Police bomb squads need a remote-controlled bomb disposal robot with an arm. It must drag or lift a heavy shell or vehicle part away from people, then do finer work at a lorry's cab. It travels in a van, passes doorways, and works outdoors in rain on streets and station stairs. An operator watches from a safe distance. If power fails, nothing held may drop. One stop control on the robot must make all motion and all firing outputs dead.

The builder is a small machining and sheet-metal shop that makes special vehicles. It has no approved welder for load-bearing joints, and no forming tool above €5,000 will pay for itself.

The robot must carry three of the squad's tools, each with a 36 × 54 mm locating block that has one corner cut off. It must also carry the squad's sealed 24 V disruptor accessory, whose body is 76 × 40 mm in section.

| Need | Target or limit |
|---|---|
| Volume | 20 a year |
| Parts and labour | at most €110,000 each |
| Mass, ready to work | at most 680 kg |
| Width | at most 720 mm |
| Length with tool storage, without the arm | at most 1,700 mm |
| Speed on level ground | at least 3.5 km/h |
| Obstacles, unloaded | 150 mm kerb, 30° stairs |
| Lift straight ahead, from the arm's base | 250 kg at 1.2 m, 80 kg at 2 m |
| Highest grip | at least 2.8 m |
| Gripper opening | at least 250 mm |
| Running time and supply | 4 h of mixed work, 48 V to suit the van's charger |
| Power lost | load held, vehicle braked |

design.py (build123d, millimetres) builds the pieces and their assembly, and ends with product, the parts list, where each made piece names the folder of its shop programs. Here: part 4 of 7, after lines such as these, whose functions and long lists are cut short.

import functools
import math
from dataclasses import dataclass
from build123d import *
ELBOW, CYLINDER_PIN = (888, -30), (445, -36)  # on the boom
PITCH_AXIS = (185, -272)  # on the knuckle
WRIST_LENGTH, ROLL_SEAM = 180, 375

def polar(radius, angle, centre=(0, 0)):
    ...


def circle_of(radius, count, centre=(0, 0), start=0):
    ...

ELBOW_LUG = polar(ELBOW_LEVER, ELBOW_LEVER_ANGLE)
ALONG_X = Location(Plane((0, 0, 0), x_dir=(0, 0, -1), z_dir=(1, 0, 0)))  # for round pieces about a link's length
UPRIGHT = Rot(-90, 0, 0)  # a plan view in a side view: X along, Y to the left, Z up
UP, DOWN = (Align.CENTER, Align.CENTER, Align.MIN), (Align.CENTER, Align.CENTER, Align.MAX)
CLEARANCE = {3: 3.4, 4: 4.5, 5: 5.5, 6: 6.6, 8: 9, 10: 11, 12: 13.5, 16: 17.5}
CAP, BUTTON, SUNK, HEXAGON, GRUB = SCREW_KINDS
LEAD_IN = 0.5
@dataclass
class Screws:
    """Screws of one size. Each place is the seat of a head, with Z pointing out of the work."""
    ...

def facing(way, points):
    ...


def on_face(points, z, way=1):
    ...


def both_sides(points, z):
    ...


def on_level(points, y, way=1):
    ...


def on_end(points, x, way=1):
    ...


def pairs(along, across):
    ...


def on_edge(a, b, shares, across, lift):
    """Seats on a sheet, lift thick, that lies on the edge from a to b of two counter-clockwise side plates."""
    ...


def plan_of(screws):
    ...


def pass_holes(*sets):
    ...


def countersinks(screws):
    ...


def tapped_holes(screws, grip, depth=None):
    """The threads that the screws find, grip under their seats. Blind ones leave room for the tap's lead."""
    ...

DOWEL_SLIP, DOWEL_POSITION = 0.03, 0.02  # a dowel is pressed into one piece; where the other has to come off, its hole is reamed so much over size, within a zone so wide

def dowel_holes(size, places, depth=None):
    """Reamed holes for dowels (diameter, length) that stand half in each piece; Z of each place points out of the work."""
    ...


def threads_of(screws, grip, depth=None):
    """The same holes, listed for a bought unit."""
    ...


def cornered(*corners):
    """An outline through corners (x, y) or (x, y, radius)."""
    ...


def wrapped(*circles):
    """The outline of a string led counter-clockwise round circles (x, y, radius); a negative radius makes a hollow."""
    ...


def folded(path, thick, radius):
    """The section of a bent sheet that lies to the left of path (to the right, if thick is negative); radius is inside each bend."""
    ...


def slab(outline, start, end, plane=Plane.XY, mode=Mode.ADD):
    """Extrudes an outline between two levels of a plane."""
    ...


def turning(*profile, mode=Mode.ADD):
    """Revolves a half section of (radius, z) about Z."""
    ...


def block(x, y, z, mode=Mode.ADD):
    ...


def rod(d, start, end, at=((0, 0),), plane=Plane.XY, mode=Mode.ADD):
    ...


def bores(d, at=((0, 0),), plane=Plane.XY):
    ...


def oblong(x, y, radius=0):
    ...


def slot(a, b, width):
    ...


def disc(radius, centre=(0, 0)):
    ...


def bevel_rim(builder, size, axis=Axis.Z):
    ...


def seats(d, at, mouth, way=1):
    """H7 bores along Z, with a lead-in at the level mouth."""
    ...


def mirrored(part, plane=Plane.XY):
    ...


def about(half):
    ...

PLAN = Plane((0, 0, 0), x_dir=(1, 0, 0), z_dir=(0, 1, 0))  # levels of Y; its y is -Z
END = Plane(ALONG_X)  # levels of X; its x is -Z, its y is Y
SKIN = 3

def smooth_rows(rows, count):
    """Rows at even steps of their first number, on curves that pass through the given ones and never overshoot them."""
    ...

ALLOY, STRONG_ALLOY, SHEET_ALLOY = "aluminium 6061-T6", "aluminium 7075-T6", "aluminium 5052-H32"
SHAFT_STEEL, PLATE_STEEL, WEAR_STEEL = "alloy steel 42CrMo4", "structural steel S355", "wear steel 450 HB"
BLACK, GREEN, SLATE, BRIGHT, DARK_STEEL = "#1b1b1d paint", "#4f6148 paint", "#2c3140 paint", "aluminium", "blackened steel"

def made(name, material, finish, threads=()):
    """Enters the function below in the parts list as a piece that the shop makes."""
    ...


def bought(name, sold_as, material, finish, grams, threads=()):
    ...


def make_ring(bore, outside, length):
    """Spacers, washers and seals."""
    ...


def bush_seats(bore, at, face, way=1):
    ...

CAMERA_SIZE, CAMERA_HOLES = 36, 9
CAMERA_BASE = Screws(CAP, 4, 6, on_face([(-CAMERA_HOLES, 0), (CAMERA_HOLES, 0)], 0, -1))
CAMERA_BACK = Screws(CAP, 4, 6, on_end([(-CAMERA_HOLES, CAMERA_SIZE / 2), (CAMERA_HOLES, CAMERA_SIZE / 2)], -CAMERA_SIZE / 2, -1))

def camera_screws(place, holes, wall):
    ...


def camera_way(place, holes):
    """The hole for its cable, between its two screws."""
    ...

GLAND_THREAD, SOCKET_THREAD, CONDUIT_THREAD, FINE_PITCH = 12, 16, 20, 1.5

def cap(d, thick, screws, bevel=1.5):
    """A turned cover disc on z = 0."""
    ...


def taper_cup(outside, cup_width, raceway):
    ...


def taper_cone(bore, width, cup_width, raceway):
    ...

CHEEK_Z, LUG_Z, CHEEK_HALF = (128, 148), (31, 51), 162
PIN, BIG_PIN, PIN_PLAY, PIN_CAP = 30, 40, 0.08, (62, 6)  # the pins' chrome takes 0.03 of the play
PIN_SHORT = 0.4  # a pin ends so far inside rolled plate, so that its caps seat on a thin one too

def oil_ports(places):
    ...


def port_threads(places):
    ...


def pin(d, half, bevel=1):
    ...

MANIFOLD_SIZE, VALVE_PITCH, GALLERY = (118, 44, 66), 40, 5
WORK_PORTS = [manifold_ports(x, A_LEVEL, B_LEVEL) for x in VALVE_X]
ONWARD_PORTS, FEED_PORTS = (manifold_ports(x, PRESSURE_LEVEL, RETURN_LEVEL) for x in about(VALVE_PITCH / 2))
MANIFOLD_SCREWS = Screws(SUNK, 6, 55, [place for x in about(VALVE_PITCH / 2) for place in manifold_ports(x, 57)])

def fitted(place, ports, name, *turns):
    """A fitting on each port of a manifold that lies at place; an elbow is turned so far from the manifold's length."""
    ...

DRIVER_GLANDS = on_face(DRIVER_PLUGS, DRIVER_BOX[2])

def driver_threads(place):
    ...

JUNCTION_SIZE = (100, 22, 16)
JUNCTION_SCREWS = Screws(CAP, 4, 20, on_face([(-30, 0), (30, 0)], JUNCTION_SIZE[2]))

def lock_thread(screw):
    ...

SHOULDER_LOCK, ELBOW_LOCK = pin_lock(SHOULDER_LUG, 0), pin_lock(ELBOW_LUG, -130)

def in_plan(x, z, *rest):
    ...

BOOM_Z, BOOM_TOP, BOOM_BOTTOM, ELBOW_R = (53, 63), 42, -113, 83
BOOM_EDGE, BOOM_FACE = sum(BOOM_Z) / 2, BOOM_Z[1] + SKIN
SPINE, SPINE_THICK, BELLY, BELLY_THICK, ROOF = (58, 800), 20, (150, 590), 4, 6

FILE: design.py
SPINE_SCREWS = Screws(BUTTON, 6, 30, both_sides([(78 + 54 * k, BOOM_TOP - SPINE_THICK / 2 - 1) for k in range(14)], BOOM_FACE))
BELLY_SCREWS = Screws(BUTTON, 5, 16, on_level(pairs([166 + 37 * k for k in range(12)], BOOM_EDGE), BOOM_BOTTOM - BELLY_THICK, -1))  # they close the box against twist

# A load on the swung forearm twists the boom: dowels carry the shear from its sides into the spine and the belly
SPINE_DOWEL, SPINE_DOWELS = (8, 20), [(x, BOOM_TOP - SPINE_THICK / 2) for x in (92, 766)]
BELLY_DOWEL, BELLY_DOWELS = (6, 16), pairs([177 + 77 * k for k in range(6)], BOOM_EDGE)
BELLY_PIN_HOLE = BELLY_DOWEL[0] + DOWEL_SLIP  # the sides are too thin for a press fit, so these dowels are set in them with retaining compound
PANEL_SCREWS = Screws(BUTTON, 5, 12, both_sides([*[(x, -10) for x in (400, 520, 640, 760)], *[(x, -52) for x in (375, 580, 660, 785)], *[(x, -90) for x in (305, 420, 535, 650, 765)]], BOOM_FACE))
BOOM_POINTS = Screws(BUTTON, 6, 10, both_sides([(x, 9) for x in (345, 410, 475, 690)], BOOM_Z[1]))  # they close four fixing points on each side
BOOM_SOCKETS = on_face([(180, 0), (208, 0), (198, -26)], BOOM_Z[1])
ELBOW_DISC = ((ELBOW_R, 8), (55, 14), (35, 20))  # its steps: radius and height
ELBOW_DISC_SCREWS = Screws(SUNK, 6, 20, on_face(circle_of(45, 6), ELBOW_DISC[1][1]))
BOOM_CAMERA = Pos(190, -45, -BOOM_Z[1]) * Rot(180, 0, 0)
BOOM_CAMERA_SCREWS = camera_screws(BOOM_CAMERA, CAMERA_BASE, BOOM_Z[1] - BOOM_Z[0])
BOOM_JUNCTION, FIRING_MODULE = Pos(275, 10, -BOOM_Z[0]), Pos(285, 0, BOOM_Z[0]) * Rot(180, 0, 0)
COMBS, COMB_SIZE = [Pos(x, BOOM_TOP - SPINE_THICK) for x in (150, 700)], (16, 15, 105)  # they hold the hoses under the spine
COMB_LANES = {-45: 10, -32: 8, -7: 8, 4: 8, 26: 8, 36: 8, 46: 8}  # where each lies across the boom, and its diameter
COMB_SCREWS = Screws(BUTTON, 5, 25, on_level([(0, -19), (0, 15)], -COMB_SIZE[1], -1))
RAIL, RAIL_Z, RAIL_POSTS = ((330, 895), (-112, 8)), (98, 104), [(x, y) for x in (500, 730) for y in (-74, -30)]
RAIL_SCREWS = Screws(SUNK, 8, 50, on_face(RAIL_POSTS, RAIL_Z[1]))
CLAMP_X, CLAMP_WIDTH, CLAMP_LEG, CLAMP_TOP, ACCESSORY_TOP = (380, 450, 870), 20, 16, 156, 144
CLAMP_SCREWS = Screws(CAP, 6, 60, on_face([(0, RAIL[1][0] + CLAMP_LEG / 2), (0, RAIL[1][1] - CLAMP_LEG / 2)], CLAMP_TOP + 2))


def boom_side():
    with BuildPart() as side:
        slab(wrapped((0, 0, BOOM_TOP), (120, BOOM_BOTTOM + 50, 50), (*ELBOW, ELBOW_R), (ELBOW[0] - 56, BOOM_TOP + 50, -50)), *BOOM_Z)
        bush_seats(BIG_PIN, [(0, 0)], BOOM_Z[1])
        seats(BIG_PIN, [CYLINDER_PIN, ELBOW], BOOM_Z[1])
        pass_holes(SPINE_SCREWS.right)
        bores(PANEL_SCREWS.m, plan_of(PANEL_SCREWS.right))
        bores(BOOM_POINTS.m, plan_of(BOOM_POINTS.right))
        bores(ELBOW_DISC_SCREWS.m, plan_of(ELBOW_DISC_SCREWS.at(Pos(*ELBOW))))
        tapped_holes(BELLY_SCREWS.right, BELLY_THICK)
        bores(SPINE_DOWEL[0], SPINE_DOWELS)
        dowel_holes((BELLY_PIN_HOLE, BELLY_DOWEL[1]), on_level([(x, z) for x, z in BELLY_DOWELS if z > 0], BOOM_BOTTOM, -1), BELLY_DOWEL[1] - BELLY_THICK + 2)
    return side.part


@made("Right boom side", STRONG_ALLOY, SLATE)
def make_right_boom_side():
    with BuildPart() as side:
        add(boom_side())
        bores(SOCKET_THREAD, [tuple(place.position)[:2] for place in BOOM_SOCKETS])
        bores(RAIL_SCREWS.m, RAIL_POSTS)
        tapped_holes(JUNCTION_SCREWS.at(FIRING_MODULE), JUNCTION_SIZE[2])
    return side.part


@made("Left boom side", STRONG_ALLOY, SLATE)
def make_left_boom_side():
    with BuildPart() as side:
        add(mirrored(boom_side()))
        pass_holes(BOOM_CAMERA_SCREWS)
        camera_way(BOOM_CAMERA, CAMERA_BASE)
        tapped_holes(JUNCTION_SCREWS.at(BOOM_JUNCTION), JUNCTION_SIZE[2])
    return side.part


@made("Boom spine", ALLOY, BLACK)
def make_boom_spine():
    with BuildPart() as spine:
        block(SPINE, (BOOM_TOP - SPINE_THICK, BOOM_TOP), about(BOOM_Z[0]))
        tapped_holes(SPINE_SCREWS, BOOM_FACE - BOOM_Z[0])
        tapped_holes(COMB_SCREWS.at(*COMBS), COMB_SIZE[1])
        dowel_holes(SPINE_DOWEL, both_sides(SPINE_DOWELS, BOOM_Z[0]))
    return spine.part


@made("Hose comb", "PA12", "black plastic")
def make_hose_comb():
    long, high, wide = COMB_SIZE
    with BuildPart() as comb:
        slab(cornered((-wide / 2, 0), (-wide / 2, -high, 4), (wide / 2, -high, 4), (wide / 2, 0)), *about(long / 2), END)
        for z, d in COMB_LANES.items():
            slab(slot((-z, -d / 2), (-z, d), d), *about(long), END, Mode.SUBTRACT)
        pass_holes(COMB_SCREWS)
    return comb.part


@made("Boom cover", SHEET_ALLOY, SLATE)
def make_boom_cover():
    half = [(BOOM_Z[1], BOOM_TOP - SPINE_THICK - 6), (BOOM_Z[1], BOOM_TOP + ROOF)]
    with BuildPart() as cover:
        slab(folded(half + [(-z, y) for z, y in half[::-1]], -SKIN, ROOF), *SPINE, END)
        for z in range(-39, 40, 13):
            for start in (90, 340, 590):
                slab(slot((start, z), (min(start + 235, SPINE[1] - 30), z), 4), BOOM_TOP, BOOM_TOP + 20, PLAN, Mode.SUBTRACT)
        pass_holes(SPINE_SCREWS)
    return cover.part


@made("Boom belly", ALLOY, SLATE)
def make_boom_belly():
    with BuildPart() as belly:
        block(BELLY, (BOOM_BOTTOM - BELLY_THICK, BOOM_BOTTOM), about(BOOM_FACE))
        pass_holes(BELLY_SCREWS)
        bores(BELLY_PIN_HOLE, BELLY_DOWELS, PLAN)
    return belly.part


@bought("Belly dowel", "hardened dowel pin {} m6 x {}, steel, ISO 8734".format(*BELLY_DOWEL), "hardened steel, 60 HRC", "ground steel", 3.5)
def make_belly_dowel():
    return make_dowel(*BELLY_DOWEL)


def boom_panel(posts=()):
    with BuildPart() as panel:
        slab(cornered((258, BOOM_BOTTOM), (ELBOW[0] - 30, BOOM_BOTTOM), (ELBOW[0] - 30, 2), (368, 2, 60)) - disc(ELBOW_R + 1, ELBOW), BOOM_Z[1], BOOM_FACE)
        pass_holes(PANEL_SCREWS.right)
        if posts:
            bores(CLEARANCE[RAIL_SCREWS.m], posts)
    return panel.part


@made("Right boom panel", SHEET_ALLOY, "#39443c paint")
def make_right_boom_panel():
    return boom_panel(RAIL_POSTS)


@made("Left boom panel", SHEET_ALLOY, "#39443c paint")
def make_left_boom_panel():
    return mirrored(boom_panel())


@made("Boom pin", SHAFT_STEEL, "ground steel")
def make_boom_pin():
    return pin(BIG_PIN - PIN_PLAY, BOOM_Z[1] - PIN_SHORT)


@made("Elbow disc", ALLOY, GREEN)
def make_elbow_disc():
    steps = [corner for (r, top), (_, low) in zip(ELBOW_DISC, ((0, 0), *ELBOW_DISC)) for corner in ((r, low), (r, top - 1.5), (r - 1.5, top))]
    with BuildPart() as cover:
        turning((0, 0), *steps, (0, ELBOW_DISC[-1][1]))
        pass_holes(ELBOW_DISC_SCREWS)
    return cover.part


@made("Accessory rail", ALLOY, BLACK)
def make_accessory_rail():
    with BuildPart() as rail:
        slab(oblong(*RAIL, 8), *RAIL_Z)
        slab(slot((545, -52), (685, -52), 60), *RAIL_Z, mode=Mode.SUBTRACT)
        pass_holes(RAIL_SCREWS)
        bores(CLAMP_SCREWS.m, plan_of(CLAMP_SCREWS.at(*[Pos(x, 0) for x in CLAMP_X])))
    return rail.part


@made("Rail post", ALLOY, BLACK)
def make_rail_post():
    return make_ring(CLEARANCE[RAIL_SCREWS.m], 22, RAIL_Z[0] - BOOM_FACE)


@made("Accessory clamp", ALLOY, BRIGHT)
def make_accessory_clamp():
    """Its legs stand 0.5 off the rail, so that the screws squeeze what it holds."""
    (low, high), foot = RAIL[1], RAIL_Z[1] + 0.5
    with BuildPart() as clamp:
        slab(cornered((low, foot), (low + CLAMP_LEG, foot), (low + CLAMP_LEG, ACCESSORY_TOP, 4), (high - CLAMP_LEG, ACCESSORY_TOP, 4), (high - CLAMP_LEG, foot), (high, foot), (high, CLAMP_TOP + 2, 2), (low, CLAMP_TOP + 2, 2)),
             *about(CLAMP_WIDTH / 2), Plane.YZ)
        pass_holes(CLAMP_SCREWS)
    return clamp.part


ACCESSORY = "remote disruptor accessory, 24 V, sold as a sealed unit"
ACCESSORY_AXIS, ACCESSORY_BODY = (RAIL_Z[1] + ACCESSORY_TOP) / 2, (300, 545)


@bought("Accessory body", ACCESSORY, "aluminium", "#20232b paint", 2600)
def make_accessory_body():
    with BuildPart() as body:
        slab(cornered((ACCESSORY_BODY[0], -74, 8), (340, -90, 20), (ACCESSORY_BODY[1], -90, 8), (ACCESSORY_BODY[1], -14, 8), (ACCESSORY_BODY[0], -14, 20)), RAIL_Z[1], ACCESSORY_TOP)
        rod(26, ACCESSORY_BODY[1], CLAMP_X[-1], [(-66, ACCESSORY_AXIS)], Plane.YZ)
        rod(38, 600, 790, [(-66, ACCESSORY_AXIS)], Plane.YZ)
        slab(oblong((CLAMP_X[-1] - 14, CLAMP_X[-1] + 14), (-90, -14), 5), RAIL_Z[1], ACCESSORY_TOP)
    return body.part


@bought("Accessory tube", ACCESSORY, "steel", "steel", 700)
def make_accessory_tube():
    with BuildPart() as tube:
        rod(20, ACCESSORY_BODY[1], CLAMP_X[-1] - 14, [(-28, ACCESSORY_AXIS)], Plane.YZ)
    return tube.part


# ---------------------------------------------------------------- Knuckle: the origin is the elbow

KNUCKLE_Z, KNUCKLE_REAR, KNUCKLE_BROW = (LUG_Z[1], 71), 85, 60
KNUCKLE_FRONT, KNUCKLE_FACE, KNUCKLE_EDGE = PITCH_AXIS[0] + ELBOW_R, KNUCKLE_Z[1] + SKIN, sum(KNUCKLE_Z) / 2
KNUCKLE_ROOF = [(KNUCKLE_FRONT, -178), (KNUCKLE_FRONT, -10), (KNUCKLE_REAR + 11, 56)]
LEVER_SCREWS = Screws(SUNK, 12, 35, both_sides([(x, y) for x, top in ((121, 23), (151, 11), (181, -1)) for y in (top, -48)], KNUCKLE_Z[1]))  # under the panels
KNUCKLE_WEB = ((KNUCKLE_REAR + 2, KNUCKLE_REAR + 12), (-188, -80))
KNUCKLE_WEB_SCREWS = Screws(SUNK, 5, 35, both_sides([(sum(KNUCKLE_WEB[0]) / 2, y) for y in (-175, -134, -96)], KNUCKLE_Z[1]))
ROOF_SCREWS = Screws(BUTTON, 5, 12, on_edge(*KNUCKLE_ROOF[:2], (0.1, 0.6), KNUCKLE_EDGE, SKIN) + on_edge(*KNUCKLE_ROOF[1:], (0.42, 0.92), KNUCKLE_EDGE, SKIN))
ROOF_LID = on_edge(*KNUCKLE_ROOF[1:], [0.67], 0, SKIN)[0]  # over an opening that gives access to the junction box; X lies across the roof
ROOF_LID_SIZE, ROOF_OPENING = (110, 86, 2), (82, 66)
ROOF_LID_SCREWS = Screws(BUTTON, 3, 6, on_face([(x, y) for x in about(49) for y in (-30, 0, 30)], ROOF_LID_SIZE[2]))
KNUCKLE_SEAM = (-188, 3, 0.6)
KNUCKLE_PANEL = ((106, -180), (204, -180), (204, 10), (106, 47))
KNUCKLE_PANEL_SCREWS = Screws(BUTTON, 4, 10, both_sides([(x, y) for x in (113, 197) for y in (-170, -108, -22)], KNUCKLE_FACE))
KNUCKLE_CONDUITS = [Pos(x, -137, KNUCKLE_FACE) * Rot(0, 0, angle) for x, angle in ((147, -105), (181, 0))]
PITCH_CAP, PITCH_PILOT = (130, 8), 40
PITCH_SCREWS = Screws(SUNK, 10, 40, on_face(circle_of(50, 8), PITCH_CAP[1]))
PITCH_ENDS = both_sides([PITCH_AXIS], KNUCKLE_Z[1])
KNUCKLE_CAMERA = Pos(KNUCKLE_FRONT + SKIN + CAMERA_SIZE / 2, -120) * UPRIGHT
KNUCKLE_CAMERA_SCREWS = camera_screws(KNUCKLE_CAMERA, CAMERA_BACK, SKIN)
# The manifold lies on the left side, with its valves pointing forward and its ports toward the conduits
KNUCKLE_MANIFOLD = Location(Plane((KNUCKLE_WEB[0][1] + 1, -130, MANIFOLD_SIZE[1] / 2 - KNUCKLE_Z[0]), x_dir=(0, 1, 0), z_dir=(1, 0, 0)))
KNUCKLE_FITTINGS = {"grip": fitted(KNUCKLE_MANIFOLD, WORK_PORTS[0], "Small hose elbow", -60, -48), "swing": fitted(KNUCKLE_MANIFOLD, WORK_PORTS[1], "Small hose fitting"),
                    "pitch": fitted(KNUCKLE_MANIFOLD, WORK_PORTS[2], "Small hose fitting"), "feed": fitted(KNUCKLE_MANIFOLD, FEED_PORTS, "Hose elbow", 0, 5), "onward": fitted(KNUCKLE_MANIFOLD, ONWARD_PORTS, "Port plug")}
KNUCKLE_DRIVER, LEVER_JUNCTION = Pos(232, -112, KNUCKLE_Z[0]) * Rot(180, 0, 90), Pos(145, -22, LUG_Z[1])  # the junction box is on the left lever
KNUCKLE_GLANDS = [KNUCKLE_DRIVER * gland * Rot(0, 0, turn) for gland, turn in zip(DRIVER_GLANDS, (180, 0, 0))]
BAND_WIDTH, BAND_SCREWS = 28, Screws(BUTTON, 4, 8, both_sides([(232, -18), *[(249, y) for y in (-76, -121, -166)]], KNUCKLE_FACE))  # the strip along the front of each side


@made("Elbow lever", STRONG_ALLOY, BLACK)
def make_elbow_lever():
    with BuildPart() as lever:
        slab(wrapped((0, 0, ELBOW_R - 3), (*ELBOW_LUG, 28), (104, -103, -34), (181, -48, 18), (181, -2, 18)), *LUG_Z)
        bush_seats(BIG_PIN, [(0, 0)], LUG_Z[1])
        bush_seats(BIG_PIN, [(0, 0)], LUG_Z[0], -1)
        seats(PIN, [ELBOW_LUG], LUG_Z[1])
        bores(LEVER_SCREWS.m, plan_of(LEVER_SCREWS.right))
        tapped_holes(JUNCTION_SCREWS.at(LEVER_JUNCTION), JUNCTION_SIZE[2])
        lock_thread(ELBOW_LOCK)
    return lever.part


def knuckle_side():
    (front, _), (_, brow), (top_x, top_y) = KNUCKLE_ROOF
    seam, wide, deep = KNUCKLE_SEAM
    outline = cornered((KNUCKLE_REAR, -180), (front - 2 * ELBOW_R, PITCH_AXIS[1]), (front, PITCH_AXIS[1]), (front, brow, KNUCKLE_BROW), (top_x, top_y), (KNUCKLE_REAR, top_y))
    with BuildPart() as side:
        slab(outline + disc(ELBOW_R, PITCH_AXIS), *KNUCKLE_Z)
        block((0, front), (seam, seam + wide), (KNUCKLE_Z[1] - deep, KNUCKLE_Z[1]), Mode.SUBTRACT)
        seats(PITCH_PILOT, [PITCH_AXIS], KNUCKLE_Z[0], -1)
        pass_holes(LEVER_SCREWS.right, KNUCKLE_WEB_SCREWS.right, PITCH_SCREWS.at(PITCH_ENDS[0]))
        tapped_holes(KNUCKLE_PANEL_SCREWS.right, SKIN)
        tapped_holes(ROOF_SCREWS.right, SKIN)
        tapped_holes(BAND_SCREWS.right, SKIN)
    return side.part


@made("Right knuckle side", STRONG_ALLOY, GREEN)
def make_right_knuckle_side():
    with BuildPart() as side:
        add(knuckle_side())
        bores(CONDUIT_THREAD, [tuple(place.position)[:2] for place in KNUCKLE_CONDUITS])
        driver_threads(KNUCKLE_DRIVER)
    return side.part


@made("Left knuckle side", STRONG_ALLOY, GREEN)
def make_left_knuckle_side():
    with BuildPart() as side:
        add(mirrored(knuckle_side()))
        tapped_holes(MANIFOLD_SCREWS.at(KNUCKLE_MANIFOLD), MANIFOLD_SIZE[1])
    return side.part


@made("Knuckle web", ALLOY, BLACK)
def make_knuckle_web():
    with BuildPart() as web:
        block(*KNUCKLE_WEB, about(KNUCKLE_Z[0]))
        tapped_holes(KNUCKLE_WEB_SCREWS, KNUCKLE_Z[1] - KNUCKLE_Z[0])
    return web.part


@made("Knuckle roof", SHEET_ALLOY, GREEN)
def make_knuckle_roof():
    with BuildPart() as roof:
        slab(folded(KNUCKLE_ROOF, -SKIN, KNUCKLE_BROW), *about(KNUCKLE_Z[1]))
        pass_holes(ROOF_SCREWS, KNUCKLE_CAMERA_SCREWS)
        camera_way(KNUCKLE_CAMERA, CAMERA_BACK)
        slab(oblong(*[about(side / 2) for side in ROOF_OPENING], 8), -SKIN - 1, 1, Plane(ROOF_LID), Mode.SUBTRACT)
        tapped_holes(ROOF_LID_SCREWS.at(ROOF_LID), ROOF_LID_SIZE[2] - 1, SKIN + 2)
    return roof.part


@made("Roof lid", SHEET_ALLOY, GREEN)
def make_roof_lid():
    wide, long, thick = ROOF_LID_SIZE
    with BuildPart() as lid:
        slab(oblong(about(wide / 2), about(long / 2), 4), 0, thick)
        pass_holes(ROOF_LID_SCREWS)
    return lid.part


@made("Knuckle band", SHEET_ALLOY, GREEN)
def make_knuckle_band():
    with BuildPart() as band:
        slab(folded(KNUCKLE_ROOF, BAND_WIDTH, KNUCKLE_BROW - BAND_WIDTH) & oblong((KNUCKLE_PANEL[1][0] + 2, 2 * KNUCKLE_FRONT), about(KNUCKLE_FRONT)), 0, SKIN)
        bores(CLEARANCE[BAND_SCREWS.m], plan_of(BAND_SCREWS.right))
    return band.part


def knuckle_panel(conduits=()):
    with BuildPart() as panel:
        slab(cornered(*[(*p, 3) for p in KNUCKLE_PANEL]), KNUCKLE_Z[1], KNUCKLE_FACE)
        pass_holes(KNUCKLE_PANEL_SCREWS.right)
        if conduits:
            bores(CONDUIT_THREAD + 0.5, [tuple(place.position)[:2] for place in conduits])
    return panel.part


@made("Right knuckle panel", SHEET_ALLOY, GREEN)
def make_right_knuckle_panel():
    return knuckle_panel(KNUCKLE_CONDUITS)


@made("Left knuckle panel", SHEET_ALLOY, GREEN)
def make_left_knuckle_panel():
    return mirrored(knuckle_panel())


@made("Pitch cap", ALLOY, BLACK)
def make_pitch_cap():
    return cap(*PITCH_CAP, PITCH_SCREWS)


# ---------------------------------------------------------------- Wrist: the origin is the pitch axis

WRIST_HALF, WRIST_Z, WRIST_JOINT, WRIST_PLATE = 58, (41, 49), 109, (86, 131)
# One vane each. Pitch: a chamber of radius 72, 56 wide, gives 2370 N m at 180 bar; swing: radius 55, 76 wide, 1850 N m
PITCH_CASE_R, PITCH_HUB, SWING_CASE_R, SWING_HUB = 82, 44, 63, 36
WRIST_ROW, WRIST_COLUMNS, WRIST_DOWEL, WRIST_PIN_Y = [19 * (k - 1.5) for k in range(4)], (WRIST_JOINT - 10, WRIST_JOINT + 10), (12, 16), 46
PITCH_CASE_SCREWS, SWING_CASE_SCREWS = (Screws(SUNK, 8, 20, both_sides([(x, y) for y in WRIST_ROW], WRIST_Z[1])) for x in WRIST_COLUMNS)
PITCH_CASE_DOWELS, SWING_CASE_DOWELS = (both_sides(pairs([x], WRIST_PIN_Y), WRIST_Z[0]) for x in WRIST_COLUMNS)  # they carry the wrist's moments in shear
# Of each actuator's two dowels one slips into a hole of the plate, the other into a slot that points at that hole and is so much longer than wide
WRIST_PIN_HOLE, WRIST_PIN_SLOT = WRIST_DOWEL[0] + DOWEL_SLIP, 1
# A vane leaks, so each actuator has a disc brake at both ends of its shaft: springs close it, and the pressure that drives the vane opens it
VANE_UNIT = "hydraulic vane actuator {} N m at 180 bar, 190 degrees, with bearings, load-holding valves, angle sensor and spring-applied, oil-released brakes {} N m"
PITCH_UNIT, SWING_UNIT = VANE_UNIT.format(2300, 2900), VANE_UNIT.format(1800, 2300)
PITCH_FLANGE_SCREWS = PITCH_SCREWS.at(*both_sides([(0, 0)], KNUCKLE_Z[1]))
PITCH_GRIP, PITCH_FLANGE = KNUCKLE_Z[1] - KNUCKLE_Z[0] + PITCH_CAP[1], (124, 36)
FOREARM_TOP, FOREARM_BOTTOM, SWING_CAP, SWING_FLANGE = (66, 81), (-73, -61), (100, 12), (80, 46)
SWING_TOP_SCREWS = Screws(SUNK, 8, 40, on_level(circle_of(30, 6, start=30), FOREARM_TOP[1] + SWING_CAP[1]))
SWING_BOTTOM_SCREWS = Screws(SUNK, 8, 25, on_level(circle_of(30, 6, start=30), FOREARM_BOTTOM[0], -1))
SWING_PILOT, SWING_DOWEL, SWING_DOWELS = (25, 8), (10, 24), circle_of(30, 3, start=60)  # three at each end pass the torque
SWING_PIN_HOLE = SWING_DOWEL[0] + 0.05  # bored, with room for the scatter of the bought shaft's holes; the screws' friction holds the play
SWING_ENDS = [on_level(SWING_DOWELS, FOREARM_TOP[0]), on_level(SWING_DOWELS, FOREARM_BOTTOM[1], -1)]
SWING_GRIPS = (FOREARM_TOP[1] - FOREARM_TOP[0] + SWING_CAP[1], FOREARM_BOTTOM[1] - FOREARM_BOTTOM[0])
PITCH_BRAKE_Z, FOREARM_WALL, SWING_BOSS = (PITCH_FLANGE[1], KNUCKLE_Z[0] - 0.5), (65, 73), 26  # the swing's ports are on a boss, so wide each way, that passes the forearm's rear wall
PITCH_PORTS = [facing((*polar(1, angle), 0), [(*polar(PITCH_CASE_R, angle), sum(PITCH_BRAKE_Z) / 2)])[0] for angle in (132, 116)]
SWING_PORTS = on_end([((SWING_FLANGE[1] + FOREARM_TOP[0]) / 2, z) for z in (17, 0)], FOREARM_WALL[1])


@bought("Pitch actuator", PITCH_UNIT, "steel", BLACK, 7900, threads_of(PITCH_CASE_SCREWS, WRIST_Z[1] - WRIST_Z[0]))
def make_pitch_actuator():
    with BuildPart() as case:
        slab(disc(PITCH_CASE_R) + oblong((0, WRIST_JOINT), about(WRIST_HALF)), *about(WRIST_Z[0]))
        bores(PITCH_HUB + 0.1)
        dowel_holes(WRIST_DOWEL, PITCH_CASE_DOWELS)
        for side in (1, -1):
            rod(2 * PITCH_CASE_R + 1, *sorted((side * (PITCH_FLANGE[1] - 0.1), side * WRIST_Z[0])), mode=Mode.SUBTRACT)
        tapped_holes(PITCH_CASE_SCREWS, WRIST_Z[1] - WRIST_Z[0])
    return case.part


@bought("Pitch shaft", PITCH_UNIT, "alloy steel", DARK_STEEL, 3900, threads_of(PITCH_FLANGE_SCREWS, PITCH_GRIP, KNUCKLE_Z[0] - PITCH_FLANGE[1]))
def make_pitch_shaft():
    half = [(PITCH_HUB / 2, PITCH_FLANGE[1]), (PITCH_FLANGE[0] / 2, PITCH_FLANGE[1]), (PITCH_FLANGE[0] / 2, KNUCKLE_Z[0]), (PITCH_PILOT / 2 - 0.02, KNUCKLE_Z[0]), (PITCH_PILOT / 2 - 0.02, KNUCKLE_Z[0] + 8), (0, KNUCKLE_Z[0] + 8)]
    with BuildPart() as shaft:
        turning(*[(r, -z) for r, z in half[::-1]], *half)
        bores(PITCH_SCREWS.m, plan_of(PITCH_SCREWS))
    return shaft.part


@bought("Right pitch brake", PITCH_UNIT, "steel", BLACK, 850, port_threads(PITCH_PORTS))
def make_right_pitch_brake():
    """It is splined to the shaft's flange, and carries the ports. Its discs and springs are left out"""
    with BuildPart() as brake:
        add(ring_between(PITCH_FLANGE[0], 2 * PITCH_CASE_R, PITCH_BRAKE_Z))
        oil_ports(PITCH_PORTS)
    return brake.part


@bought("Left pitch brake", PITCH_UNIT, "steel", BLACK, 850)
def make_left_pitch_brake():
    return mirrored(ring_between(PITCH_FLANGE[0], 2 * PITCH_CASE_R, PITCH_BRAKE_Z))


@bought("Swing actuator", SWING_UNIT, "steel", BLACK, 7000, threads_of(SWING_CASE_SCREWS, WRIST_Z[1] - WRIST_Z[0]))
def make_swing_actuator():
    with BuildPart() as case:
        block((WRIST_JOINT, WRIST_LENGTH), about(WRIST_HALF), about(WRIST_Z[0]))
        slab(disc(SWING_CASE_R, (WRIST_LENGTH, 0)), *about(WRIST_HALF), PLAN)
        bores(SWING_HUB + 0.1, [(WRIST_LENGTH, 0)], PLAN)
        dowel_holes(WRIST_DOWEL, SWING_CASE_DOWELS)
        for side in (1, -1):
            rod(2 * SWING_CASE_R + 1, *sorted((side * (SWING_FLANGE[1] - 0.1), side * WRIST_HALF)), [(WRIST_LENGTH, 0)], PLAN, Mode.SUBTRACT)
        tapped_holes(SWING_CASE_SCREWS, WRIST_Z[1] - WRIST_Z[0])
    return case.part


@bought("Swing shaft", SWING_UNIT, "alloy steel", DARK_STEEL, 1900, threads_of(SWING_TOP_SCREWS, SWING_GRIPS[0], 15) + threads_of(SWING_BOTTOM_SCREWS, SWING_GRIPS[1], 15))
def make_swing_shaft():
    with BuildPart() as shaft:
        rod(SWING_HUB, FOREARM_BOTTOM[1], FOREARM_TOP[0], plane=PLAN)
        rod(SWING_PILOT[0] - 0.04, FOREARM_BOTTOM[1] - SWING_PILOT[1], FOREARM_TOP[0] + SWING_PILOT[1], plane=PLAN)
        chamfer([edge for end in (0, -1) for edge in shaft.edges().group_by(Axis.Y)[end]], LEAD_IN)
        rod(SWING_FLANGE[0], SWING_FLANGE[1], FOREARM_TOP[0], plane=PLAN)
        rod(SWING_FLANGE[0], FOREARM_BOTTOM[1], -SWING_FLANGE[1], plane=PLAN)
        for screws, grip in zip((SWING_TOP_SCREWS, SWING_BOTTOM_SCREWS), SWING_GRIPS):
            tapped_holes(screws, grip, 15)
        dowel_holes(SWING_DOWEL, SWING_ENDS[0] + SWING_ENDS[1], SWING_DOWEL[1] / 2)
    return shaft.part


def swing_brake(low, high):
    rod(2 * SWING_CASE_R, low, high, plane=PLAN)
    bores(SWING_FLANGE[0], plane=PLAN)


@bought("Upper swing brake", SWING_UNIT, "steel", BLACK, 1000, port_threads(SWING_PORTS))
def make_upper_swing_brake():
    """It is splined to the shaft's flange, and carries the ports. Its discs and springs are left out"""
    with BuildPart() as brake:
        block((SWING_FLANGE[0] / 2, FOREARM_WALL[1]), (SWING_FLANGE[1], FOREARM_TOP[0]), about(SWING_BOSS))
        swing_brake(SWING_FLANGE[1], FOREARM_TOP[0])
        oil_ports(SWING_PORTS)
    return brake.part


@bought("Lower swing brake", SWING_UNIT, "steel", BLACK, 700)
def make_lower_swing_brake():
    with BuildPart() as brake:
        swing_brake(FOREARM_BOTTOM[1], -SWING_FLANGE[1])
    return brake.part


@made("Wrist plate", PLATE_STEEL, BLACK)
def make_wrist_plate(milling=0):
    with BuildPart() as plate:
        slab(oblong(WRIST_PLATE, about(WRIST_HALF), 4), *WRIST_Z)
        pass_holes(PITCH_CASE_SCREWS.right, SWING_CASE_SCREWS.right)
        bores(WRIST_PIN_HOLE, [(x, WRIST_PIN_Y) for x in WRIST_COLUMNS])
        for x in WRIST_COLUMNS:
            slab(slot(*[(x, y - WRIST_PIN_Y) for y in about(WRIST_PIN_SLOT / 2)], WRIST_PIN_HOLE - 2 * milling), *WRIST_Z, mode=Mode.SUBTRACT)
    return plate.part


# ---------------------------------------------------------------- Forearm: the origin is the swing axis

FOREARM_X, FOREARM_Z, NOSE_WALL, NOSE_R = (56, 282), (72, 82), 262, 62
FOREARM_FACE, SIDE_THICK = FOREARM_Z[1] + SKIN, FOREARM_Z[1] - FOREARM_Z[0]
WALL_X = (NOSE_WALL + FOREARM_X[1]) / 2
FOREARM_TOP_SCREWS = Screws(SUNK, 6, 25, both_sides([(x, sum(FOREARM_TOP) / 2 - 1.5) for x in (72, 126, 180, 234)], FOREARM_Z[1]))
FOREARM_PANEL_SCREWS = Screws(BUTTON, 6, 25, both_sides([(x, sum(FOREARM_BOTTOM) / 2) for x in (72, 126, 180, 234)], FOREARM_FACE))
NOSE_SIDE_SCREWS = Screws(SUNK, 6, 20, both_sides([(WALL_X, y) for y in (-38, 4, 46)], FOREARM_Z[1]))
NOSE_TOP_SCREWS = Screws(SUNK, 6, 25, on_level([(WALL_X, z) for z in (-50, 0, 50)], FOREARM_TOP[1]))
NOSE_BOTTOM_SCREWS = Screws(SUNK, 6, 20, on_level(pairs([WALL_X], 50), FOREARM_BOTTOM[0], -1))
NOSE_DOWEL, NOSE_DOWELS = (10, 16), pairs([WALL_X], 29)  # into the top and the bottom: they carry the gripper's moment
FOREARM_POINTS = Screws(SUNK, 6, 12, on_level(pairs([48], 58) + pairs([63], 24), FOREARM_TOP[1]))  # they close four fixing points
FOREARM_PANEL = [(FOREARM_X[0], FOREARM_BOTTOM[0]), (274, FOREARM_BOTTOM[0]), (172, 22, 40), (FOREARM_X[0], 22)]
FOREARM_CONDUITS = [Pos(x, -8, FOREARM_FACE) * Rot(0, 0, angle) for x, angle in ((110, 120), (144, 120))]
FOREARM_SOCKETS = on_face([(204, 22), (230, -2)], FOREARM_Z[1])
ROLL_DRIVER, ROLL_DRIVER_SIZE = Pos(130, 0, -FOREARM_Z[0]), (80, 56, 16)
ROLL_DRIVER_SCREWS = Screws(CAP, 4, 10, on_face([(-34, 0), (34, 0)], 3))
NOSE_COVER_SCREWS = Screws(SUNK, 4, 16, on_level([(348, 0)], 70) + on_level([(348, 0)], -70, -1))
WALL_SCREWS = Screws(SUNK, 4, 20, both_sides([(sum(FOREARM_WALL) / 2, 45)], FOREARM_Z[1]))
WALL_PANEL_SCREWS = Screws(BUTTON, 4, 25, both_sides([(sum(FOREARM_WALL) / 2, -40)], FOREARM_FACE))
FOREARM_DRAINS = pairs([NOSE_WALL - 4], 64)  # in its low corners, for what condenses

# The roll drive lies about Z, at its distance from the swing axis
ROLL_BEARING, SPINDLE_D, ROLL_CUP_D, ROLL_BEARING_WIDTH, ROLL_CUP_WIDTH, ROLL_RACEWAY = "taper roller bearing 32011, 55 x 90 x 23", 55, 90, 23, 17.5, (38, 42.3)
CUP_SEATS, NOSE_END, ROLL_SEAL, SPINDLE_NUT = (326, 338), 372, (68, 10), (75, 11, 2)  # the cups lie back to back; the seal's bore and width; the nut's size and pitch
NUT_FACE, SPINDLE_COLLAR = CUP_SEATS[0] - ROLL_BEARING_WIDTH, CUP_SEATS[1] + ROLL_BEARING_WIDTH
NOSE_BORE = ROLL_CUP_D - 0.04  # N7
SPINDLE_TAIL, SPINDLE_FLANGE, SPINDLE_PILOT = NUT_FACE - SPINDLE_NUT[1] - 1, (100, NOSE_END + 1, NOSE_END + 15), 44
SPOOL_PIN, SPOOL_PINS = (8, 20), circle_of(18.5, 4, start=45)  # they drive the spindle with 0.1 of play, so that its bearings and the gearbox's don't fight
ROLL_RATIO = 160
WAVE_REDUCER = f"hollow-shaft strain wave gearbox, size 25, high-torque series, 115 x 55, {ROLL_RATIO} to 1, 140 N m on average at most, 229 peak, 29 through"
WAVE_SEAT = NOSE_WALL - 9
WAVE_REAR, WAVE_INPUT, WAVE_OUTPUT = WAVE_SEAT - 27.5, WAVE_SEAT - 33.5, WAVE_SEAT + 21
ROLL_MOTOR, STACK, MOTOR_REAR, THIN_BEARING = "brushless kit motor 48 V, stator 85 across, magnet ring 51 inside, 1.4 N m", (196, 209), 172, (179, 186)
ROLL_BRAKE, ROLL_ENCODER, ROLL_UNION, LANCE_D = (150, MOTOR_REAR), (136, 150), (78, 136), 24
MOTOR_WAY, MOTOR_GROMMET = STACK[1] + 10, (5, 9, 6)
WAVE_SCREWS = Screws(CAP, 4, 25, on_face(circle_of(51, 12, start=15), WAVE_SEAT - 6, -1))
SPOOL_SCREWS = Screws(CAP, 4, 12, on_face(circle_of(28.5, 12, start=15), WAVE_OUTPUT + 7))
ROTOR_SCREWS = Screws(CAP, 3, 10, on_face(circle_of(17.75, 6), WAVE_INPUT - 6.5, -1))
STACK_SCREWS = Screws(CAP, 4, 50, on_face(circle_of(39, 3, start=90), ROLL_ENCODER[0] - 6, -1))
PALM, LANCE_END, LANCE_FLAT = (ROLL_SEAM + 2, SPINDLE_FLANGE[2] + 12, 462), 430, 0.5  # the gripper body's back, floor and rim
# The lance's plug: an oil way lies between each two of three O-rings, and the socket's end is vented, so that the oil gives no thrust
LANCE_RING, LANCE_GROOVE, LANCE_GALLERY, RING_PITCH = (21, 1.5), (21.7, 2.2), (21, 3), 8.6  # the rings are squeezed 22%
LANCE_RINGS = [LANCE_END - 2.7 - k * RING_PITCH for k in range(3)]
LANCE_WAYS, SOCKET_MOUTH = [z - RING_PITCH / 2 for z in LANCE_RINGS[:2]], LANCE_END - 24
PALM_SCREWS = Screws(CAP, 8, 25, on_face(circle_of(42, 8, start=22.5), PALM[1]))
LANCE_SCREW = Screws(GRUB, 5, 8, facing((1, 0, 0), [(LANCE_D / 2 - LANCE_FLAT + 8, 0, PALM[1] - 6)]))
FOREARM_IN_ROLL = ALONG_X.inverse()


def forearm_plate_outline():
    return wrapped((0, 0, 55), (FOREARM_X[0], -FOREARM_Z[0]), (FOREARM_X[1], -FOREARM_Z[0]), (FOREARM_X[1], FOREARM_Z[0]), (FOREARM_X[0], FOREARM_Z[0]))


@made("Forearm top", STRONG_ALLOY, BLACK)
def make_forearm_top():
    with BuildPart() as plate:
        slab(forearm_plate_outline(), *FOREARM_TOP, PLAN)
        for k in range(-3, 4):
            slab(slot((92, 16 * k), (252, 16 * k), 7), FOREARM_TOP[1] - 2.5, FOREARM_TOP[1], PLAN, Mode.SUBTRACT)
        pass_holes(SWING_TOP_SCREWS, NOSE_TOP_SCREWS)
        bores(SWING_PILOT[0], plane=PLAN)
        bores(SWING_PIN_HOLE, [in_plan(*p) for p in SWING_DOWELS], PLAN)
        dowel_holes((NOSE_DOWEL[0] + DOWEL_SLIP, NOSE_DOWEL[1]), on_level(NOSE_DOWELS, FOREARM_TOP[0], -1))
        tapped_holes(FOREARM_POINTS, 0, FOREARM_TOP[1] - FOREARM_TOP[0])
        countersinks(FOREARM_POINTS)
        tapped_holes(FOREARM_TOP_SCREWS, SIDE_THICK)
    return plate.part


@made("Forearm bottom", STRONG_ALLOY, BLACK)
def make_forearm_bottom():
    with BuildPart() as plate:
        slab(forearm_plate_outline(), *FOREARM_BOTTOM, PLAN)
        pass_holes(SWING_BOTTOM_SCREWS, NOSE_BOTTOM_SCREWS)
        bores(SWING_PILOT[0], plane=PLAN)
        bores(SWING_PIN_HOLE, [in_plan(*p) for p in SWING_DOWELS], PLAN)
        dowel_holes(NOSE_DOWEL, on_level(NOSE_DOWELS, FOREARM_BOTTOM[1]), FOREARM_BOTTOM[1] - FOREARM_BOTTOM[0])
        tapped_holes(FOREARM_PANEL_SCREWS, SIDE_THICK + SKIN)
        bores(4, FOREARM_DRAINS, PLAN)
    return plate.part


@made("Forearm wall", ALLOY, BLACK)
def make_forearm_wall():
    """It shuts the forearm behind the roll drive. Like the plates round it, it is bedded in sealant."""
    with BuildPart() as wall:
        block(FOREARM_WALL, (FOREARM_BOTTOM[1], FOREARM_TOP[0]), about(FOREARM_Z[0]))
        block(FOREARM_WALL, (SWING_FLANGE[1] - 0.3, FOREARM_TOP[0]), about(SWING_BOSS + 0.3), Mode.SUBTRACT)
        tapped_holes(WALL_SCREWS, SIDE_THICK)
        tapped_holes(WALL_PANEL_SCREWS, SIDE_THICK + SKIN)
    return wall.part

def forearm_side():
    with BuildPart() as side:
        block(FOREARM_X, (FOREARM_BOTTOM[0], FOREARM_TOP[1]), FOREARM_Z)
        pass_holes(FOREARM_TOP_SCREWS.right, FOREARM_PANEL_SCREWS.right, NOSE_SIDE_SCREWS.right, WALL_SCREWS.right, WALL_PANEL_SCREWS.right)
    return side.part


@made("Right forearm side", ALLOY, BLACK)
def make_right_forearm_side():
    with BuildPart() as side:
        add(forearm_side())
        bores(CONDUIT_THREAD, [tuple(place.position)[:2] for place in FOREARM_CONDUITS])
        bores(SOCKET_THREAD, [tuple(place.position)[:2] for place in FOREARM_SOCKETS])
    return side.part


@made("Left forearm side", ALLOY, BLACK)
def make_left_forearm_side():
    with BuildPart() as side:
        add(mirrored(forearm_side()))
        bores(ROLL_DRIVER_SCREWS.m, plan_of(ROLL_DRIVER_SCREWS.at(ROLL_DRIVER)))
    return side.part


def forearm_panel(conduits=()):
    with BuildPart() as panel:
        slab(cornered(*FOREARM_PANEL), FOREARM_Z[1], FOREARM_FACE)
        pass_holes(FOREARM_PANEL_SCREWS.right, WALL_PANEL_SCREWS.right)
        if conduits:
            bores(CONDUIT_THREAD + 0.5, [tuple(place.position)[:2] for place in conduits])
    return panel.part


@made("Right forearm panel", SHEET_ALLOY, GREEN)
def make_right_forearm_panel():
    return forearm_panel(FOREARM_CONDUITS)


@made("Left forearm panel", SHEET_ALLOY, GREEN)
def make_left_forearm_panel():
    return mirrored(forearm_panel())


SWING_CAP_PLACE, SWING_POST, SWING_POST_X = Pos(0, FOREARM_TOP[1]) * UPRIGHT, (8, 45), 25


@made("Swing cap", ALLOY, BLACK)
def make_swing_cap():
    with BuildPart() as cover:
        add(cap(*SWING_CAP, SWING_TOP_SCREWS.at(SWING_CAP_PLACE.inverse()), 3))
        bores(SWING_POST[0], [(SWING_POST_X, 0)])
    return cover.part


@made("Forearm nose", ALLOY, BLACK)
def make_forearm_nose():
    with BuildPart() as nose:
        block(about(FOREARM_Z[0]), (FOREARM_BOTTOM[1], FOREARM_TOP[0]), (NOSE_WALL, FOREARM_X[1]))
        rod(2 * NOSE_R - 4, FOREARM_X[1], NOSE_END)
        r = NOSE_BORE / 2
        end = lambda mouth, floor, way: [(0, mouth), (r + LEAD_IN, mouth), (r, mouth + way * LEAD_IN), (r, floor), (r - 5, floor)]
        turning(*end(NOSE_WALL, CUP_SEATS[0], 1), *end(NOSE_END, CUP_SEATS[1], -1)[::-1], mode=Mode.SUBTRACT)
        tapped_holes(WAVE_SCREWS, NOSE_WALL - WAVE_SEAT + 6)
        dowel_holes(NOSE_DOWEL, [FOREARM_IN_ROLL * place for place in on_level(NOSE_DOWELS, FOREARM_TOP[0]) + on_level(NOSE_DOWELS, FOREARM_BOTTOM[1], -1)])
        for screws, grip in ((NOSE_SIDE_SCREWS, SIDE_THICK), (NOSE_TOP_SCREWS, FOREARM_TOP[1] - FOREARM_TOP[0]), (NOSE_BOTTOM_SCREWS, FOREARM_BOTTOM[1] - FOREARM_BOTTOM[0])):
            tapped_holes(screws.at(FOREARM_IN_ROLL), grip)
        tapped_holes(NOSE_COVER_SCREWS.at(FOREARM_IN_ROLL), 10)
    return nose.part


HAND_HALF, HAND_CORNER = (72, 70), 24


def hand_section(wide, low, high, corner, radius=6):
    right = [(wide - corner, low, radius), (wide, low + corner, radius), (wide, high - corner, radius), (wide - corner, high, radius)]
    return cornered(*right, *[(-x, y, r) for x, y, r in right[::-1]])


# distance from the swing axis, half the width, bottom, top, corner
NOSE_ROWS = [(FOREARM_X[1], FOREARM_Z[1], FOREARM_BOTTOM[0], FOREARM_TOP[1], 8), (300, 81, -73, 80, 12), (322, 76, -71, 74, 20), (340, HAND_HALF[0], -HAND_HALF[1], HAND_HALF[1], HAND_CORNER)]


@made("Nose cover", "PA12", BLACK)
def make_nose_cover():
    straight, rows = NOSE_ROWS[-1], smooth_rows(NOSE_ROWS, 7)
    with BuildPart() as cover:
        loft([Pos(0, 0, z) * hand_section(*row) for z, *row in rows])
        slab(hand_section(*straight[1:]), straight[0], ROLL_SEAM)
        loft([Pos(0, 0, z) * hand_section(wide - 4, low + 4, high - 4, corner, 4) for z, wide, low, high, corner in rows], mode=Mode.SUBTRACT)
        rod(2 * NOSE_R - 3.6, straight[0], ROLL_SEAM, mode=Mode.SUBTRACT)
        pass_holes(NOSE_COVER_SCREWS.at(FOREARM_IN_ROLL))
    return cover.part


@bought("Roll bearing cup", ROLL_BEARING, "bearing steel 100Cr6", "ground steel", 190)
def make_roll_bearing_cup():
    return taper_cup(ROLL_CUP_D, ROLL_CUP_WIDTH, ROLL_RACEWAY)


@bought("Roll bearing cone", ROLL_BEARING, "bearing steel 100Cr6", "ground steel", 370)
def make_roll_bearing_cone():
    return taper_cone(SPINDLE_D, ROLL_BEARING_WIDTH, ROLL_CUP_WIDTH, ROLL_RACEWAY)


@bought("Roll seal", "shaft seal 68 x 90 x 10, double lip, NBR", "rubber NBR", "black rubber", 48)
def make_roll_seal():
    return make_ring(ROLL_SEAL[0], ROLL_CUP_D, ROLL_SEAL[1])


SPINDLE_THREAD = {"d": SPINDLE_D, "pitch": SPINDLE_NUT[2]}


@bought("Spindle nut", "self-locking bearing nut KM 11, M55 x 2", "steel", "steel", 160, [{"male": False, **SPINDLE_THREAD, "from": [0, 0, 0], "to": [0, 0, SPINDLE_NUT[1]]}])
def make_spindle_nut():
    """It bears on z = 0, and sets the bearings' preload."""
    d, thick, _ = SPINDLE_NUT
    with BuildPart() as nut:
        turning((SPINDLE_D / 2, 0), (d / 2 - 4, 0), (d / 2, 2), (d / 2, thick), (SPINDLE_D / 2, thick))
        with PolarLocations(d / 2, 4):
            Box(6, 7, thick, align=UP, mode=Mode.SUBTRACT)
    return nut.part


@made("Roll spindle", SHAFT_STEEL, DARK_STEEL, [{"male": True, **SPINDLE_THREAD, "from": [0, 0, SPINDLE_TAIL], "to": [0, 0, NUT_FACE + 3]}])
def make_roll_spindle():
    bore, r, seat, collar, pilot, (flange, back, face) = LANCE_D / 2 + 0.1, SPINDLE_D / 2, SPINDLE_D / 2 + 0.015, ROLL_SEAL[0] / 2, SPINDLE_PILOT / 2 - 0.02, SPINDLE_FLANGE
    with BuildPart() as spindle:
        turning((bore + LEAD_IN, SPINDLE_TAIL), (r - 1, SPINDLE_TAIL), (r, SPINDLE_TAIL + 1), (r, CUP_SEATS[1] - 2), (seat, CUP_SEATS[1] - 1), (seat, SPINDLE_COLLAR), (collar - 1, SPINDLE_COLLAR), (collar, SPINDLE_COLLAR + 1),
                (collar, back), (flange / 2, back), (flange / 2, face), (pilot, face), (pilot, PALM[1] - 1), (pilot - 1, PALM[1]), (bore, PALM[1]), (bore, SPINDLE_TAIL + LEAD_IN))
        bores(PALM_SCREWS.m, plan_of(PALM_SCREWS))
        rod(SPOOL_PIN[0] + 0.1, SPINDLE_TAIL, SPINDLE_TAIL + SPOOL_PIN[1] / 2 + 1, SPOOL_PINS, mode=Mode.SUBTRACT)
        tapped_holes(LANCE_SCREW, -3.5, 13)
    return spindle.part


@bought("Roll reducer", WAVE_REDUCER, "alloy steel", "grey steel", 1428)
def make_roll_reducer():
    with BuildPart() as case:
        turning((18, WAVE_REAR), (44.98, WAVE_REAR), (44.98, WAVE_SEAT), (57.5, WAVE_SEAT), (57.5, NOSE_WALL), (44.96, NOSE_WALL), (44.96, WAVE_OUTPUT - 4), (38.4, WAVE_OUTPUT - 4), (38.4, WAVE_SEAT + 2), (18, WAVE_SEAT + 2))
        pass_holes(WAVE_SCREWS)
    return case.part


WAVE_OUTPUT_HOLES = Screws(CAP, 4, 12, on_face(circle_of(28.5, 12, start=15), WAVE_OUTPUT))


@bought("Roll reducer output", WAVE_REDUCER, "bearing steel", "bright steel", 420, threads_of(WAVE_OUTPUT_HOLES, 0, 6))
def make_roll_reducer_output():
    with BuildPart() as output:
        rod(76, WAVE_SEAT + 2.3, WAVE_OUTPUT)
        bores(36)
        tapped_holes(WAVE_OUTPUT_HOLES, 0, 6)
    return output.part


@bought("Roll reducer input", WAVE_REDUCER, "alloy steel", "bright steel", 200, threads_of(ROTOR_SCREWS, 6.5, 4.5))
def make_roll_reducer_input():
    with BuildPart() as shaft:
        rod(35, WAVE_INPUT, WAVE_OUTPUT + 1)
        rod(41.98, WAVE_INPUT, WAVE_REAR - 0.4)
        bores(29)
        tapped_holes(ROTOR_SCREWS, 6.5, 4.5)
    return shaft.part


@made("Roll spool", STRONG_ALLOY, BRIGHT)
def make_roll_spool():
    """Its lip centres it on the gearbox's output."""
    bore, lip, foot, head = LANCE_D / 2 + 0.25, WAVE_OUTPUT - 3, WAVE_OUTPUT + 7, SPINDLE_TAIL - 1
    with BuildPart() as spool:
        turning((bore, WAVE_OUTPUT + 2), (19, WAVE_OUTPUT + 2), (19, WAVE_OUTPUT), (38.02, WAVE_OUTPUT), (38.02, lip + LEAD_IN), (38.02 + LEAD_IN, lip), (41, lip), (41, foot), (24.5, foot), (24.5, head), (bore, head))
        pass_holes(SPOOL_SCREWS)
        dowel_holes(SPOOL_PIN, on_face(SPOOL_PINS, head), SPOOL_PIN[1] / 2 + 1)
    return spool.part


@made("Roll motor housing", ALLOY, BRIGHT)
def make_roll_motor_housing():
    with BuildPart() as housing:
        turning((29, MOTOR_REAR), (47, MOTOR_REAR), (47, WAVE_SEAT - 6), (57.5, WAVE_SEAT - 6), (57.5, WAVE_SEAT), (45.5, WAVE_SEAT), (45, WAVE_SEAT - LEAD_IN), (45, WAVE_REAR - 1), (43.03, WAVE_REAR - 1),
                (42.53, WAVE_REAR - 1.5), (42.53, STACK[0]), (41, STACK[0]), (41, THIN_BEARING[1]), (33, THIN_BEARING[1]), (32.49, THIN_BEARING[1] - LEAD_IN), (32.49, THIN_BEARING[0]), (29, THIN_BEARING[0]))
        pass_holes(WAVE_SCREWS)
        tapped_holes(STACK_SCREWS, MOTOR_REAR - ROLL_ENCODER[0] + 6)
        rod(MOTOR_GROMMET[1], 0, 50, [(0, MOTOR_WAY)], Plane.YZ, Mode.SUBTRACT)
    return housing.part


bought("Motor grommet", "silicone cable sleeve {} x {} x {}".format(*MOTOR_GROMMET), "rubber", "black rubber", 0.3)(functools.partial(make_ring, MOTOR_GROMMET[0], MOTOR_GROMMET[1] + 0.2, MOTOR_GROMMET[2]))


@made("Roll rotor shaft", "steel C45", "steel")
def make_roll_rotor_shaft():
    start, end, web = ROLL_ENCODER[0] + 2, WAVE_INPUT + 3, WAVE_INPUT - 6.5
    with BuildPart() as shaft:
        turning((21, start), (24.5, start), (24.98, start + LEAD_IN), (24.98, THIN_BEARING[0] - 2), (25.01, THIN_BEARING[0] - 1), (25.01, THIN_BEARING[1]), (25.48, THIN_BEARING[1]), (25.48, STACK[1]), (27.5, STACK[1]), (27.5, end), (21.5, end), (21, end - LEAD_IN), (21, WAVE_INPUT),
                (14, WAVE_INPUT), (14, web), (21, web))
        pass_holes(ROTOR_SCREWS)
    return shaft.part


def ring_between(bore, outside, ends, screws=None):
    with BuildPart() as ring:
        rod(outside, *ends)
        bores(bore)
        if screws:
            pass_holes(screws)
    return ring.part


@bought("Roll stator", ROLL_MOTOR, "laminated silicon steel", "copper", 334)
def make_roll_stator():
    with BuildPart() as stator:
        rod(85, *STACK)
        rod(80, STACK[0] - 5.5, STACK[1] + 5.5)
        bores(63)
    return stator.part


ROLL_BRAKE_UNIT, ROLL_ENCODER_UNIT = "enclosed hollow spring-applied brake 2 N m, 24 V, bore 50", "potted hollow absolute encoder, 18 bit, bore 50"
for name, sold_as, material, finish, grams, sizes in (
        ("Roll magnet ring", ROLL_MOTOR, "steel", "nickel", 120, (51, 61.8, STACK)),
        ("Rotor bearing outer", "thin section ball bearing 6810, 50 x 65 x 7", "bearing steel 100Cr6", "ground steel", 28, (57.6, 65, THIN_BEARING)),
        ("Rotor bearing inner", "thin section ball bearing 6810, 50 x 65 x 7", "bearing steel 100Cr6", "ground steel", 24, (50, 57.5, THIN_BEARING)),
        ("Roll brake", ROLL_BRAKE_UNIT, "steel", "zinc steel", 420, (66.4, 88, ROLL_BRAKE, STACK_SCREWS)),
        ("Roll brake hub", ROLL_BRAKE_UNIT, "steel", "steel", 90, (50, 66, (ROLL_BRAKE[0] + 6, ROLL_BRAKE[1] - 4))),
        ("Roll encoder", ROLL_ENCODER_UNIT, "aluminium", "#27508f paint", 70, (64.6, 88, ROLL_ENCODER, STACK_SCREWS)),
        ("Roll encoder ring", ROLL_ENCODER_UNIT, "steel", "steel", 55, (50, 64, (ROLL_ENCODER[0] + 3, ROLL_ENCODER[1] - 3)))):
    bought(name, sold_as, material, finish, grams)(functools.partial(ring_between, *sizes))

ROLL_UNION_UNIT = "rotary union, 2 plug-in ports for DN3 hose, 210 bar, with sealed slip ring (24 V 2 A, Ethernet), absolute encoder and grip pressure sensor"


@bought("Roll union", ROLL_UNION_UNIT, "aluminium", "aluminium", 620)
def make_roll_union():
    with BuildPart() as union:
        rod(64, *ROLL_UNION)
        rod(88, ROLL_UNION[1] - 6, ROLL_UNION[1])
        rod(LANCE_D + 0.1, ROLL_UNION[0] + 8, ROLL_UNION[1], mode=Mode.SUBTRACT)
        pass_holes(STACK_SCREWS)
    return union.part


@bought("Roll union lance", ROLL_UNION_UNIT, "steel", "steel", 700)
def make_roll_union_lance():
    """It turns with the gripper, and its end plugs into the grip cylinder. The drillings to its two oil ways are left out"""
    r, screw = LANCE_D / 2, LANCE_SCREW.places[0].position.Z
    with BuildPart() as lance:
        rod(LANCE_D, ROLL_UNION[0] + 8.1, LANCE_END)
        bevel_rim(lance, 0.8)
        for (d, wide), levels in ((LANCE_GROOVE, LANCE_RINGS), (LANCE_GALLERY, LANCE_WAYS)):
            for z in levels:
                turning((d / 2, z - wide / 2), (r, z - wide / 2), (r, z + wide / 2), (d / 2, z + wide / 2), mode=Mode.SUBTRACT)
        block((r - LANCE_FLAT, r), about(r), (screw - 4, screw + 4), Mode.SUBTRACT)
    return lance.part


@bought("Lance O-ring", "O-ring {} x {}, NBR 90".format(*LANCE_RING), "rubber NBR", "black rubber", 0.2)
def make_lance_o_ring():
    with BuildPart() as ring:
        Torus((LANCE_GROOVE[0] + LANCE_RING[1]) / 2, LANCE_RING[1] / 2)
    return ring.part
